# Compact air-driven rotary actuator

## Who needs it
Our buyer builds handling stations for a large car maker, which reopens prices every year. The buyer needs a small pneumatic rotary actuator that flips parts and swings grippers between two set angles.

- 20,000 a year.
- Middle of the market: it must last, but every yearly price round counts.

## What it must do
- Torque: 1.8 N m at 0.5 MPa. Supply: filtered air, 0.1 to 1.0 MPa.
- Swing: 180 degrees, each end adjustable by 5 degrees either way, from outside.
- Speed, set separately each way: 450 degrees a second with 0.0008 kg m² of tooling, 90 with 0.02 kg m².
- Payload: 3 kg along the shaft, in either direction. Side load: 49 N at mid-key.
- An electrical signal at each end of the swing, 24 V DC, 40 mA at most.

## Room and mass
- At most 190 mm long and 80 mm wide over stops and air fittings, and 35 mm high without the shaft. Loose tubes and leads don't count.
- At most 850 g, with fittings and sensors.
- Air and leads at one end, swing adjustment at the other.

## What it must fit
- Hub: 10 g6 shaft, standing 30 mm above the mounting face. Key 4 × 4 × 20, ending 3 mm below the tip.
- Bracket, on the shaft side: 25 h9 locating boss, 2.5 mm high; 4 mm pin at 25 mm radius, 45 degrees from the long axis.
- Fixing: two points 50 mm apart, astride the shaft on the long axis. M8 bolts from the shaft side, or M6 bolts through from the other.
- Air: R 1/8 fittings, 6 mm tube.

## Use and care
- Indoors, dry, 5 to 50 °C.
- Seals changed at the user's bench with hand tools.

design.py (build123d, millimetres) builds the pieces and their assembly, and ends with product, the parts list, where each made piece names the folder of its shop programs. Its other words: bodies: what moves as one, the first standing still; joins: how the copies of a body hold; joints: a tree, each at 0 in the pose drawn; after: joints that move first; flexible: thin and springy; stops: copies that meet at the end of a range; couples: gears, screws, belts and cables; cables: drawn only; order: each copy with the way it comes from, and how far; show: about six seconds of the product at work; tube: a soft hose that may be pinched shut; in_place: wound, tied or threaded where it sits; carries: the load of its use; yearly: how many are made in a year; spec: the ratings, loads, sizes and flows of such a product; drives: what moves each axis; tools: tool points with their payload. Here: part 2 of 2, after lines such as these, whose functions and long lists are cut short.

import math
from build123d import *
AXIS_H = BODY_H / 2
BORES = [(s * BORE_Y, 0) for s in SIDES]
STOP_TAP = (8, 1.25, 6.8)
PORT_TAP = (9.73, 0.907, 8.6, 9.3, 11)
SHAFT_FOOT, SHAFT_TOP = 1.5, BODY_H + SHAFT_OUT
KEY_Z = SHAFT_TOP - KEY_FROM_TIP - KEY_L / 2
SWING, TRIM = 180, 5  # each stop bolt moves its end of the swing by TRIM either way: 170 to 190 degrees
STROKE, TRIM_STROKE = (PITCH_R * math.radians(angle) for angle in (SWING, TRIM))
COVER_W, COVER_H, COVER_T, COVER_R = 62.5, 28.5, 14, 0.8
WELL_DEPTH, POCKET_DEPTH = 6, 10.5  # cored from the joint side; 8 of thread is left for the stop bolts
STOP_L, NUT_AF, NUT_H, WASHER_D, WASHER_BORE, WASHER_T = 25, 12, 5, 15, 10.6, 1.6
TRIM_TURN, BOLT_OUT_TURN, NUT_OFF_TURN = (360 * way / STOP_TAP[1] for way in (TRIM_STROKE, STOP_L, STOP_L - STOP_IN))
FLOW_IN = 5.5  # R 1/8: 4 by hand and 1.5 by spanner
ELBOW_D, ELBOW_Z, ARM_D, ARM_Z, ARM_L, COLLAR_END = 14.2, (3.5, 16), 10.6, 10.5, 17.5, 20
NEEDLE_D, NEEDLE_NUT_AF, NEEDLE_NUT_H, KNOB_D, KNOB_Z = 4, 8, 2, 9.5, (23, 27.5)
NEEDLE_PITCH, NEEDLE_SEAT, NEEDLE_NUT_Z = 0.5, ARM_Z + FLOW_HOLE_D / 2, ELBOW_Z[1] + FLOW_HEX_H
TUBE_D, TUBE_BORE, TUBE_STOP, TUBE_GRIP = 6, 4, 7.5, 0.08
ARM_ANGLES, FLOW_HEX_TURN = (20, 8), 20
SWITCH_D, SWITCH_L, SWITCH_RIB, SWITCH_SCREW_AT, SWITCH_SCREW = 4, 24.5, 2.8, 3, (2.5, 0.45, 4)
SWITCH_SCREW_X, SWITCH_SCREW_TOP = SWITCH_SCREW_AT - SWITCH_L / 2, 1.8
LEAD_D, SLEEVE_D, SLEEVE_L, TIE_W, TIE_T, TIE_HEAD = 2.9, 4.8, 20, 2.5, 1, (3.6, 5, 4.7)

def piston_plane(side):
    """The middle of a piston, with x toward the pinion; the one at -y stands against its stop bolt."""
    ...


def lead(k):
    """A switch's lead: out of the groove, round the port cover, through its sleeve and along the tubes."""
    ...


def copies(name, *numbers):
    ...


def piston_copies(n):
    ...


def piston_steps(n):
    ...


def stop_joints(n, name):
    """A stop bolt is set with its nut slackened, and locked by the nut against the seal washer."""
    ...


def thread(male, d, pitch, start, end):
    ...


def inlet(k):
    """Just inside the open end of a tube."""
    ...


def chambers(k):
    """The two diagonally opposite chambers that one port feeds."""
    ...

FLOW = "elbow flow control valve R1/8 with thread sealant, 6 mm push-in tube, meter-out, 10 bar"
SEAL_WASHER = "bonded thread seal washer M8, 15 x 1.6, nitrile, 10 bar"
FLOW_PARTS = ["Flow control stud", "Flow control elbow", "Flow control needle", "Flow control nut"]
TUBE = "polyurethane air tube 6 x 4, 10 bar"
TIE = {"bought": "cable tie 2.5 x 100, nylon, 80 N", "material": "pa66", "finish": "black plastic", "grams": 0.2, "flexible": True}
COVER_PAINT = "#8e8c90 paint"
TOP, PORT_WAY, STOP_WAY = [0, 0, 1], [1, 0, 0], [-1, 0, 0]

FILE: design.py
PISTONS = ((1, "A"), (2, "B"))
BACKED_OFF = {f"stop {name}": TRIM_TURN for _, name in PISTONS}

product = {
    "name": "Compact twin-rack pneumatic rotary actuator, size 20, 180 degrees",
    "yearly": 20000,
    "pieces": {
        "Body": {"folder": "body", "material": "aluminium 6063-T6", "finish": "anodised aluminium"},
        "End cover": {"folder": "end_cover", "material": "aluminium A380", "finish": COVER_PAINT,
                      "threads": [thread(False, *STOP_TAP[:2], [*at, WELL_DEPTH], [*at, COVER_T]) for at in BORES]},
        "Port cover": {"folder": "port_cover", "material": "aluminium A380", "finish": COVER_PAINT},
        "Plate": {"folder": "plate", "material": "aluminium A380", "finish": "#9d9b99 chromated aluminium"},
        "Channel seal": {"folder": "channel_seal", "material": "rubber NBR", "finish": "black rubber"},
        "Cover gasket": {"folder": "cover_gasket", "material": "rubber NBR", "finish": "black rubber"},
        "Rack piston": {"folder": "rack_piston", "material": "stainless steel 420", "finish": "stainless steel"},  # teeth 48 HRC
        "Wear ring": {"folder": "wear_ring", "material": "acetal (POM)", "finish": "white plastic", "flexible": True},
        "Piston seal": {"folder": "piston_seal", "material": "rubber NBR", "finish": "black rubber"},
        "Seal retainer": {"folder": "seal_retainer", "material": "aluminium 6061-T6", "finish": "aluminium"},
        "Shaft": {"folder": "shaft", "material": "alloy steel 42CrMo4", "finish": "bright steel"},
        "Bearing retainer": {"folder": "bearing_retainer", "material": "aluminium 6061-T6", "finish": "polished aluminium"},
        "Cover bolt": {"bought": "ISO4762 M5x16", "material": "stainless steel 304", "finish": "stainless steel"},  # 3 N m, with thread locker
        "Retainer screw": {"bought": "ISO7045 M3x6", "finish": "nickel"},  # 0.6 N m, with thread locker
        "Ball plug": {"bought": "BALL 3", "material": "stainless steel 420", "finish": "stainless steel"},
        "Stop bolt": {"bought": "ISO4026 M8x25", "finish": "zinc steel"},
        "Seal washer": {"bought": SEAL_WASHER, "material": "steel", "finish": "blackened steel", "grams": 1.1},
        "Seal washer lip": {"bought": SEAL_WASHER, "material": "rubber NBR", "finish": "black rubber", "grams": 0.1},
        "Lock nut": {"bought": "small hexagon nut JIS B1181 M8, 12 across flats x 5", "material": "steel", "finish": "zinc steel", "grams": 2.9,
                     "threads": [thread(False, *STOP_TAP[:2], [0, 0, 0], [0, 0, NUT_H])]},
        "Retaining ring": {"bought": "shaft circlip DIN 471 8 x 0.8, groove 7.6 x 0.9", "material": "stainless spring steel 301", "finish": "stainless steel", "grams": 0.2, "flexible": True},
        "Magnet": {"bought": "neodymium block magnet 8 x 6 x 4, N35, magnetised along its length", "material": "NdFeB", "finish": "nickel", "grams": 1.4},
        "Key": {"bought": "parallel key DIN6885 A 4 x 4 x 20, steel C45", "material": "steel C45", "finish": "blackened steel", "grams": 2.4},
        "Bearing inner ring": {"bought": "BEARING 6800"},  # C3: 8 to 23 microns of play, of which the k5 journal takes about 6
        "Bearing outer ring": {"bought": "BEARING 6800"},
        "Flow control stud": {"bought": FLOW, "material": "brass", "finish": "nickel", "grams": 10, "threads": [thread(True, *PORT_TAP[:2], [0, 0, ELBOW_Z[0]], [0, 0, -FLOW_IN]),
                              thread(False, NEEDLE_D, NEEDLE_PITCH, [0, 0, NEEDLE_NUT_Z], [0, 0, NEEDLE_SEAT])]},
        "Flow control elbow": {"bought": FLOW, "material": "pbt", "finish": "#c9c4bb plastic", "grams": 2.5},
        "Flow control needle": {"bought": FLOW, "material": "brass", "finish": "nickel", "grams": 3.7, "threads": [thread(True, NEEDLE_D, NEEDLE_PITCH, [0, 0, KNOB_Z[0]], [0, 0, NEEDLE_SEAT])]},
        "Flow control nut": {"bought": FLOW, "material": "brass", "finish": "nickel", "grams": 0.7, "threads": [thread(False, NEEDLE_D, NEEDLE_PITCH, [0, 0, NEEDLE_NUT_Z], [0, 0, NEEDLE_NUT_Z + NEEDLE_NUT_H])]},
        "Blue tube": {"bought": TUBE, "material": "TPU", "finish": "#1e96d2 plastic", "grams": 1.3, "tube": TUBE_D},
        "Black tube": {"bought": TUBE, "material": "TPU", "finish": "black plastic", "grams": 0.6, "tube": TUBE_D},
        "Switch": {"bought": "reed switch for 4 mm cylinder grooves, 24 V DC 40 mA, two-core lead", "material": "pbt", "finish": "black plastic", "grams": 1,
                   "threads": [thread(False, *SWITCH_SCREW[:2], [SWITCH_SCREW_X, 0, SWITCH_D / 2], [SWITCH_SCREW_X, 0, -SWITCH_D / 2])]},
        "Switch screw": {"bought": "ISO4026 M2.5x4", "finish": "blackened steel"},  # 0.1 N m; it comes with the switch, as does the lead
        "Marker sleeve": {"bought": "cable marker sleeve 2.9 x 20", "material": "PVC", "finish": "white plastic", "grams": 0.3},
        "Lead tie": TIE,
        "Bundle tie": TIE,
        "Label": {"bought": "self-adhesive type label 35 x 3.8, polyester film", "material": "PET", "finish": "silver plastic", "grams": 0.02},
    },
    "bodies": {
        "frame": ["Body-1"],
        "shaft": ["Shaft-1", "Key-1", *copies("Bearing inner ring", 1, 2)],
        "piston A": piston_copies(1),
        "piston B": piston_copies(2),
        **{f"{part.lower()} {name}": [f"{part}-{n}"] for n, name in PISTONS for part in ("Stop bolt", "Lock nut")},
    },
    "joins": [
        ["Key-1", "Shaft-1", "press"],
        ["Bearing inner ring-2", "Shaft-1", "press"],
        *[[f"Magnet-{n}", f"Rack piston-{n}", "glue"] for n in (1, 2)],
        *[[ball, "End cover-1", "press"] for ball in copies("Ball plug", 1, 2, 3, 4)],
        # Each tube is gripped by the collet of its push-in fitting, and comes out when the collar is pressed
        ["Blue tube-1", "Flow control elbow-1", "press"],
        ["Black tube-1", "Flow control elbow-2", "press"],
        ["Bundle tie-1", "Flow control elbow-2", "tie"],  # it also goes round the blue tube and both leads
        ["Label-1", "Body-1", "glue"],
    ],
    # The full 190 degrees are reached with both stop bolts backed off; as drawn they are set to 0 and 180.
    "joints": [
        {"name": "swing", "type": "hinge", "on": "frame", "moves": "shaft", "at": [0, 0, AXIS_H], "axis": TOP, "range": [-TRIM, SWING + TRIM], "after": BACKED_OFF},
        {"name": "stroke A", "type": "slide", "on": "frame", "moves": "piston A", "at": list(piston_plane(-1).origin), "axis": PORT_WAY, "range": [-TRIM_STROKE, STROKE + TRIM_STROKE], "after": BACKED_OFF},
        {"name": "stroke B", "type": "slide", "on": "frame", "moves": "piston B", "at": list(piston_plane(1).origin), "axis": PORT_WAY, "range": [-STROKE - TRIM_STROKE, TRIM_STROKE], "after": BACKED_OFF},
        *[joint for n, name in PISTONS for joint in stop_joints(n, name)],
    ],
    "couples": [
        {"follows": "stroke A", "drive": "swing", "ratio": STROKE / SWING, "between": ["Rack piston-1", "Shaft-1"]},
        {"follows": "stroke B", "drive": "swing", "ratio": -STROKE / SWING, "between": ["Rack piston-2", "Shaft-1"]},
    ],
    "stops": [
        {"joint": "swing", "at": -TRIM, "between": ["Rack piston-1", "Stop bolt-1"]},
        {"joint": "swing", "at": SWING + TRIM, "between": ["Rack piston-2", "Stop bolt-2"]},
    ],
    # Each piston gives 127 N at 5 bar, less seal friction: together 1.8 N m at the shaft, 3.6 N m at 10 bar, up to 450 degrees a second.
    "drives": [{"joint": f"stroke {name}", "by": ["Body-1", f"Rack piston-{n}"], "rated": 112, "peak": 225, "speed": 63, "brake": False} for n, name in PISTONS],
    # The payload is the 29 N that the shaft bears along its axis. The stops take 0.025 J, so the flow controls are set to the load's inertia:
    # 450 degrees a second up to 0.0008 kg m2, 205 for a 3 kg disc 100 across (0.0038 kg m2), and 90 for 0.02 kg m2, the most that is allowed.
    "tools": [{"on": "Shaft-1", "at": [0, 0, SHAFT_TOP], "payload_kg": 3}],
    # Air: 1 to 10 bar from the machine's five-port valve, whose dump valve is the emergency stop. The blue tube feeds the stop
    # end of piston A and the port end of piston B, and swings to 180; the black tube feeds the other two chambers, and swings to 0.
    # 24 V DC, 40 mA at most, from the machine's controller: each reed switch closes one input through its own two-core lead.
    # The leads end open, for the machine's terminals. There is no brake, encoder or board.
    "cables": [{"d": LEAD_D, "finish": "#b4b0ac plastic", "through": lead(k)} for k in (0, 1)],
    "order": [
        {"put": ["Body-1"]},
        {"put": ["Bearing outer ring-1", "Bearing inner ring-1"], "from": TOP, "travel": 30},
        {"group": "stop end", "steps": [
            {"put": ["End cover-1"]},
            {"put": copies("Ball plug", 1, 2), "from": TOP, "travel": 6},
            {"put": ["Ball plug-3"], "from": [0, 1, 0], "travel": 8},
            {"put": ["Ball plug-4"], "from": [0, -1, 0], "travel": 8},
            {"put": copies("Stop bolt", 1, 2), "from": STOP_WAY, "travel": 20},  # screwed in to their length for 0 and 180 degrees
            *[{"put": [f"Seal washer-{n}", f"Seal washer lip-{n}"], "from": STOP_WAY, "travel": 14} for n in (1, 2)],
            {"put": copies("Lock nut", 1, 2), "from": STOP_WAY, "travel": 12},
        ]},
        {"put": ["Cover gasket-1"], "from": STOP_WAY, "travel": 6},
        {"put": ["@stop end"], "from": STOP_WAY, "travel": 10},
        {"put": copies("Cover bolt", 1, 2, 3), "from": STOP_WAY, "travel": 26},
        # Timing: a straight driver in its upright slot pushes each greased piston in, A against its stop bolt and B until its
        # stub is level with the floor of the gasket recess. It holds B there while the shaft goes in, keyway toward the stop bolts.
        piston_steps(1),
        {"put": ["@piston 1"], "from": PORT_WAY, "travel": 105},
        piston_steps(2),
        {"put": ["@piston 2"], "from": PORT_WAY, "travel": 80},
        {"group": "pinion", "steps": [
            {"put": ["Shaft-1"]},
            {"put": ["Bearing outer ring-2", "Bearing inner ring-2"], "from": TOP, "travel": 36},  # pressed on by its inner ring
        ]},
        {"put": ["@pinion"], "from": TOP, "travel": 30},
        {"put": ["Bearing retainer-1"], "from": TOP, "travel": 36},
        {"put": copies("Retainer screw", 1, 2, 3, 4), "from": TOP, "travel": 12},
        {"group": "port end", "steps": [
            {"put": ["Port cover-1"]},
            {"put": ["Channel seal-1"], "from": STOP_WAY, "travel": 8},
            {"put": ["Plate-1"], "from": STOP_WAY, "travel": 8},
        ]},
        {"put": ["Cover gasket-2"], "from": PORT_WAY, "travel": 6},
        {"put": ["@port end"], "from": PORT_WAY, "travel": 10},
        {"put": copies("Cover bolt", 4, 5, 6), "from": PORT_WAY, "travel": 26},
        {"put": copies("Switch", 1, 2), "from": PORT_WAY, "travel": 95},
        {"put": copies("Switch screw", 1, 2), "from": [0, -1, 0], "travel": 8},
        *[{"put": [f"{part}-{n}" for part in FLOW_PARTS], "from": PORT_WAY, "travel": 25} for n in (1, 2)],
        *[{"put": [name], "from": [0, math.cos(math.radians(a)), math.sin(math.radians(a))], "travel": 15} for name, a in zip(("Blue tube-1", "Black tube-1"), ARM_ANGLES)],
        *[{"put": [sleeve], "in_place": "threaded"} for sleeve in copies("Marker sleeve", 1, 2)],
        {"put": ["Lead tie-1", "Bundle tie-1"], "in_place": "tied"},
        {"put": ["Key-1"], "from": STOP_WAY, "travel": 8},
        {"put": ["Label-1"], "from": [0, -1, 0], "travel": 5},
    ],
    "show": [
        {"move": {"swing": SWING}, "seconds": 1.5},
        {"move": {"swing": 0}, "seconds": 1.5},
        {"move": {"swing": SWING}, "seconds": 1},
        {"move": {"swing": 0}, "seconds": 1},
        {"move": {"swing": SWING}, "seconds": 0.5},
        {"move": {"swing": 0}, "seconds": 0.5},
    ],
    "carries": [{"on": ["Shaft-1"], "newtons": 49}],
    "spec": {
        "grams": 745,
        "work": [{"drive": "stroke A", "by": "fluid", "out": "swing", "travel": SWING, "newtons": 1800, "rated": 254}],
        "loads": [{"on": "Shaft-1", "newtons": 49, "way": [0, 1, 0], "at": [0, 0, KEY_Z]}, {"joint": "swing", "newton_metres": 8}, {"in": "Body-1", "bar": 10}],  # 8 N m: the peak of 0.025 J at a stop
        "flows": [{"of": "air", "bar": 10, "in": inlet(k), "out": chamber, "bore": 2} for k in (0, 1) for chamber in chambers(k)],
    },
}
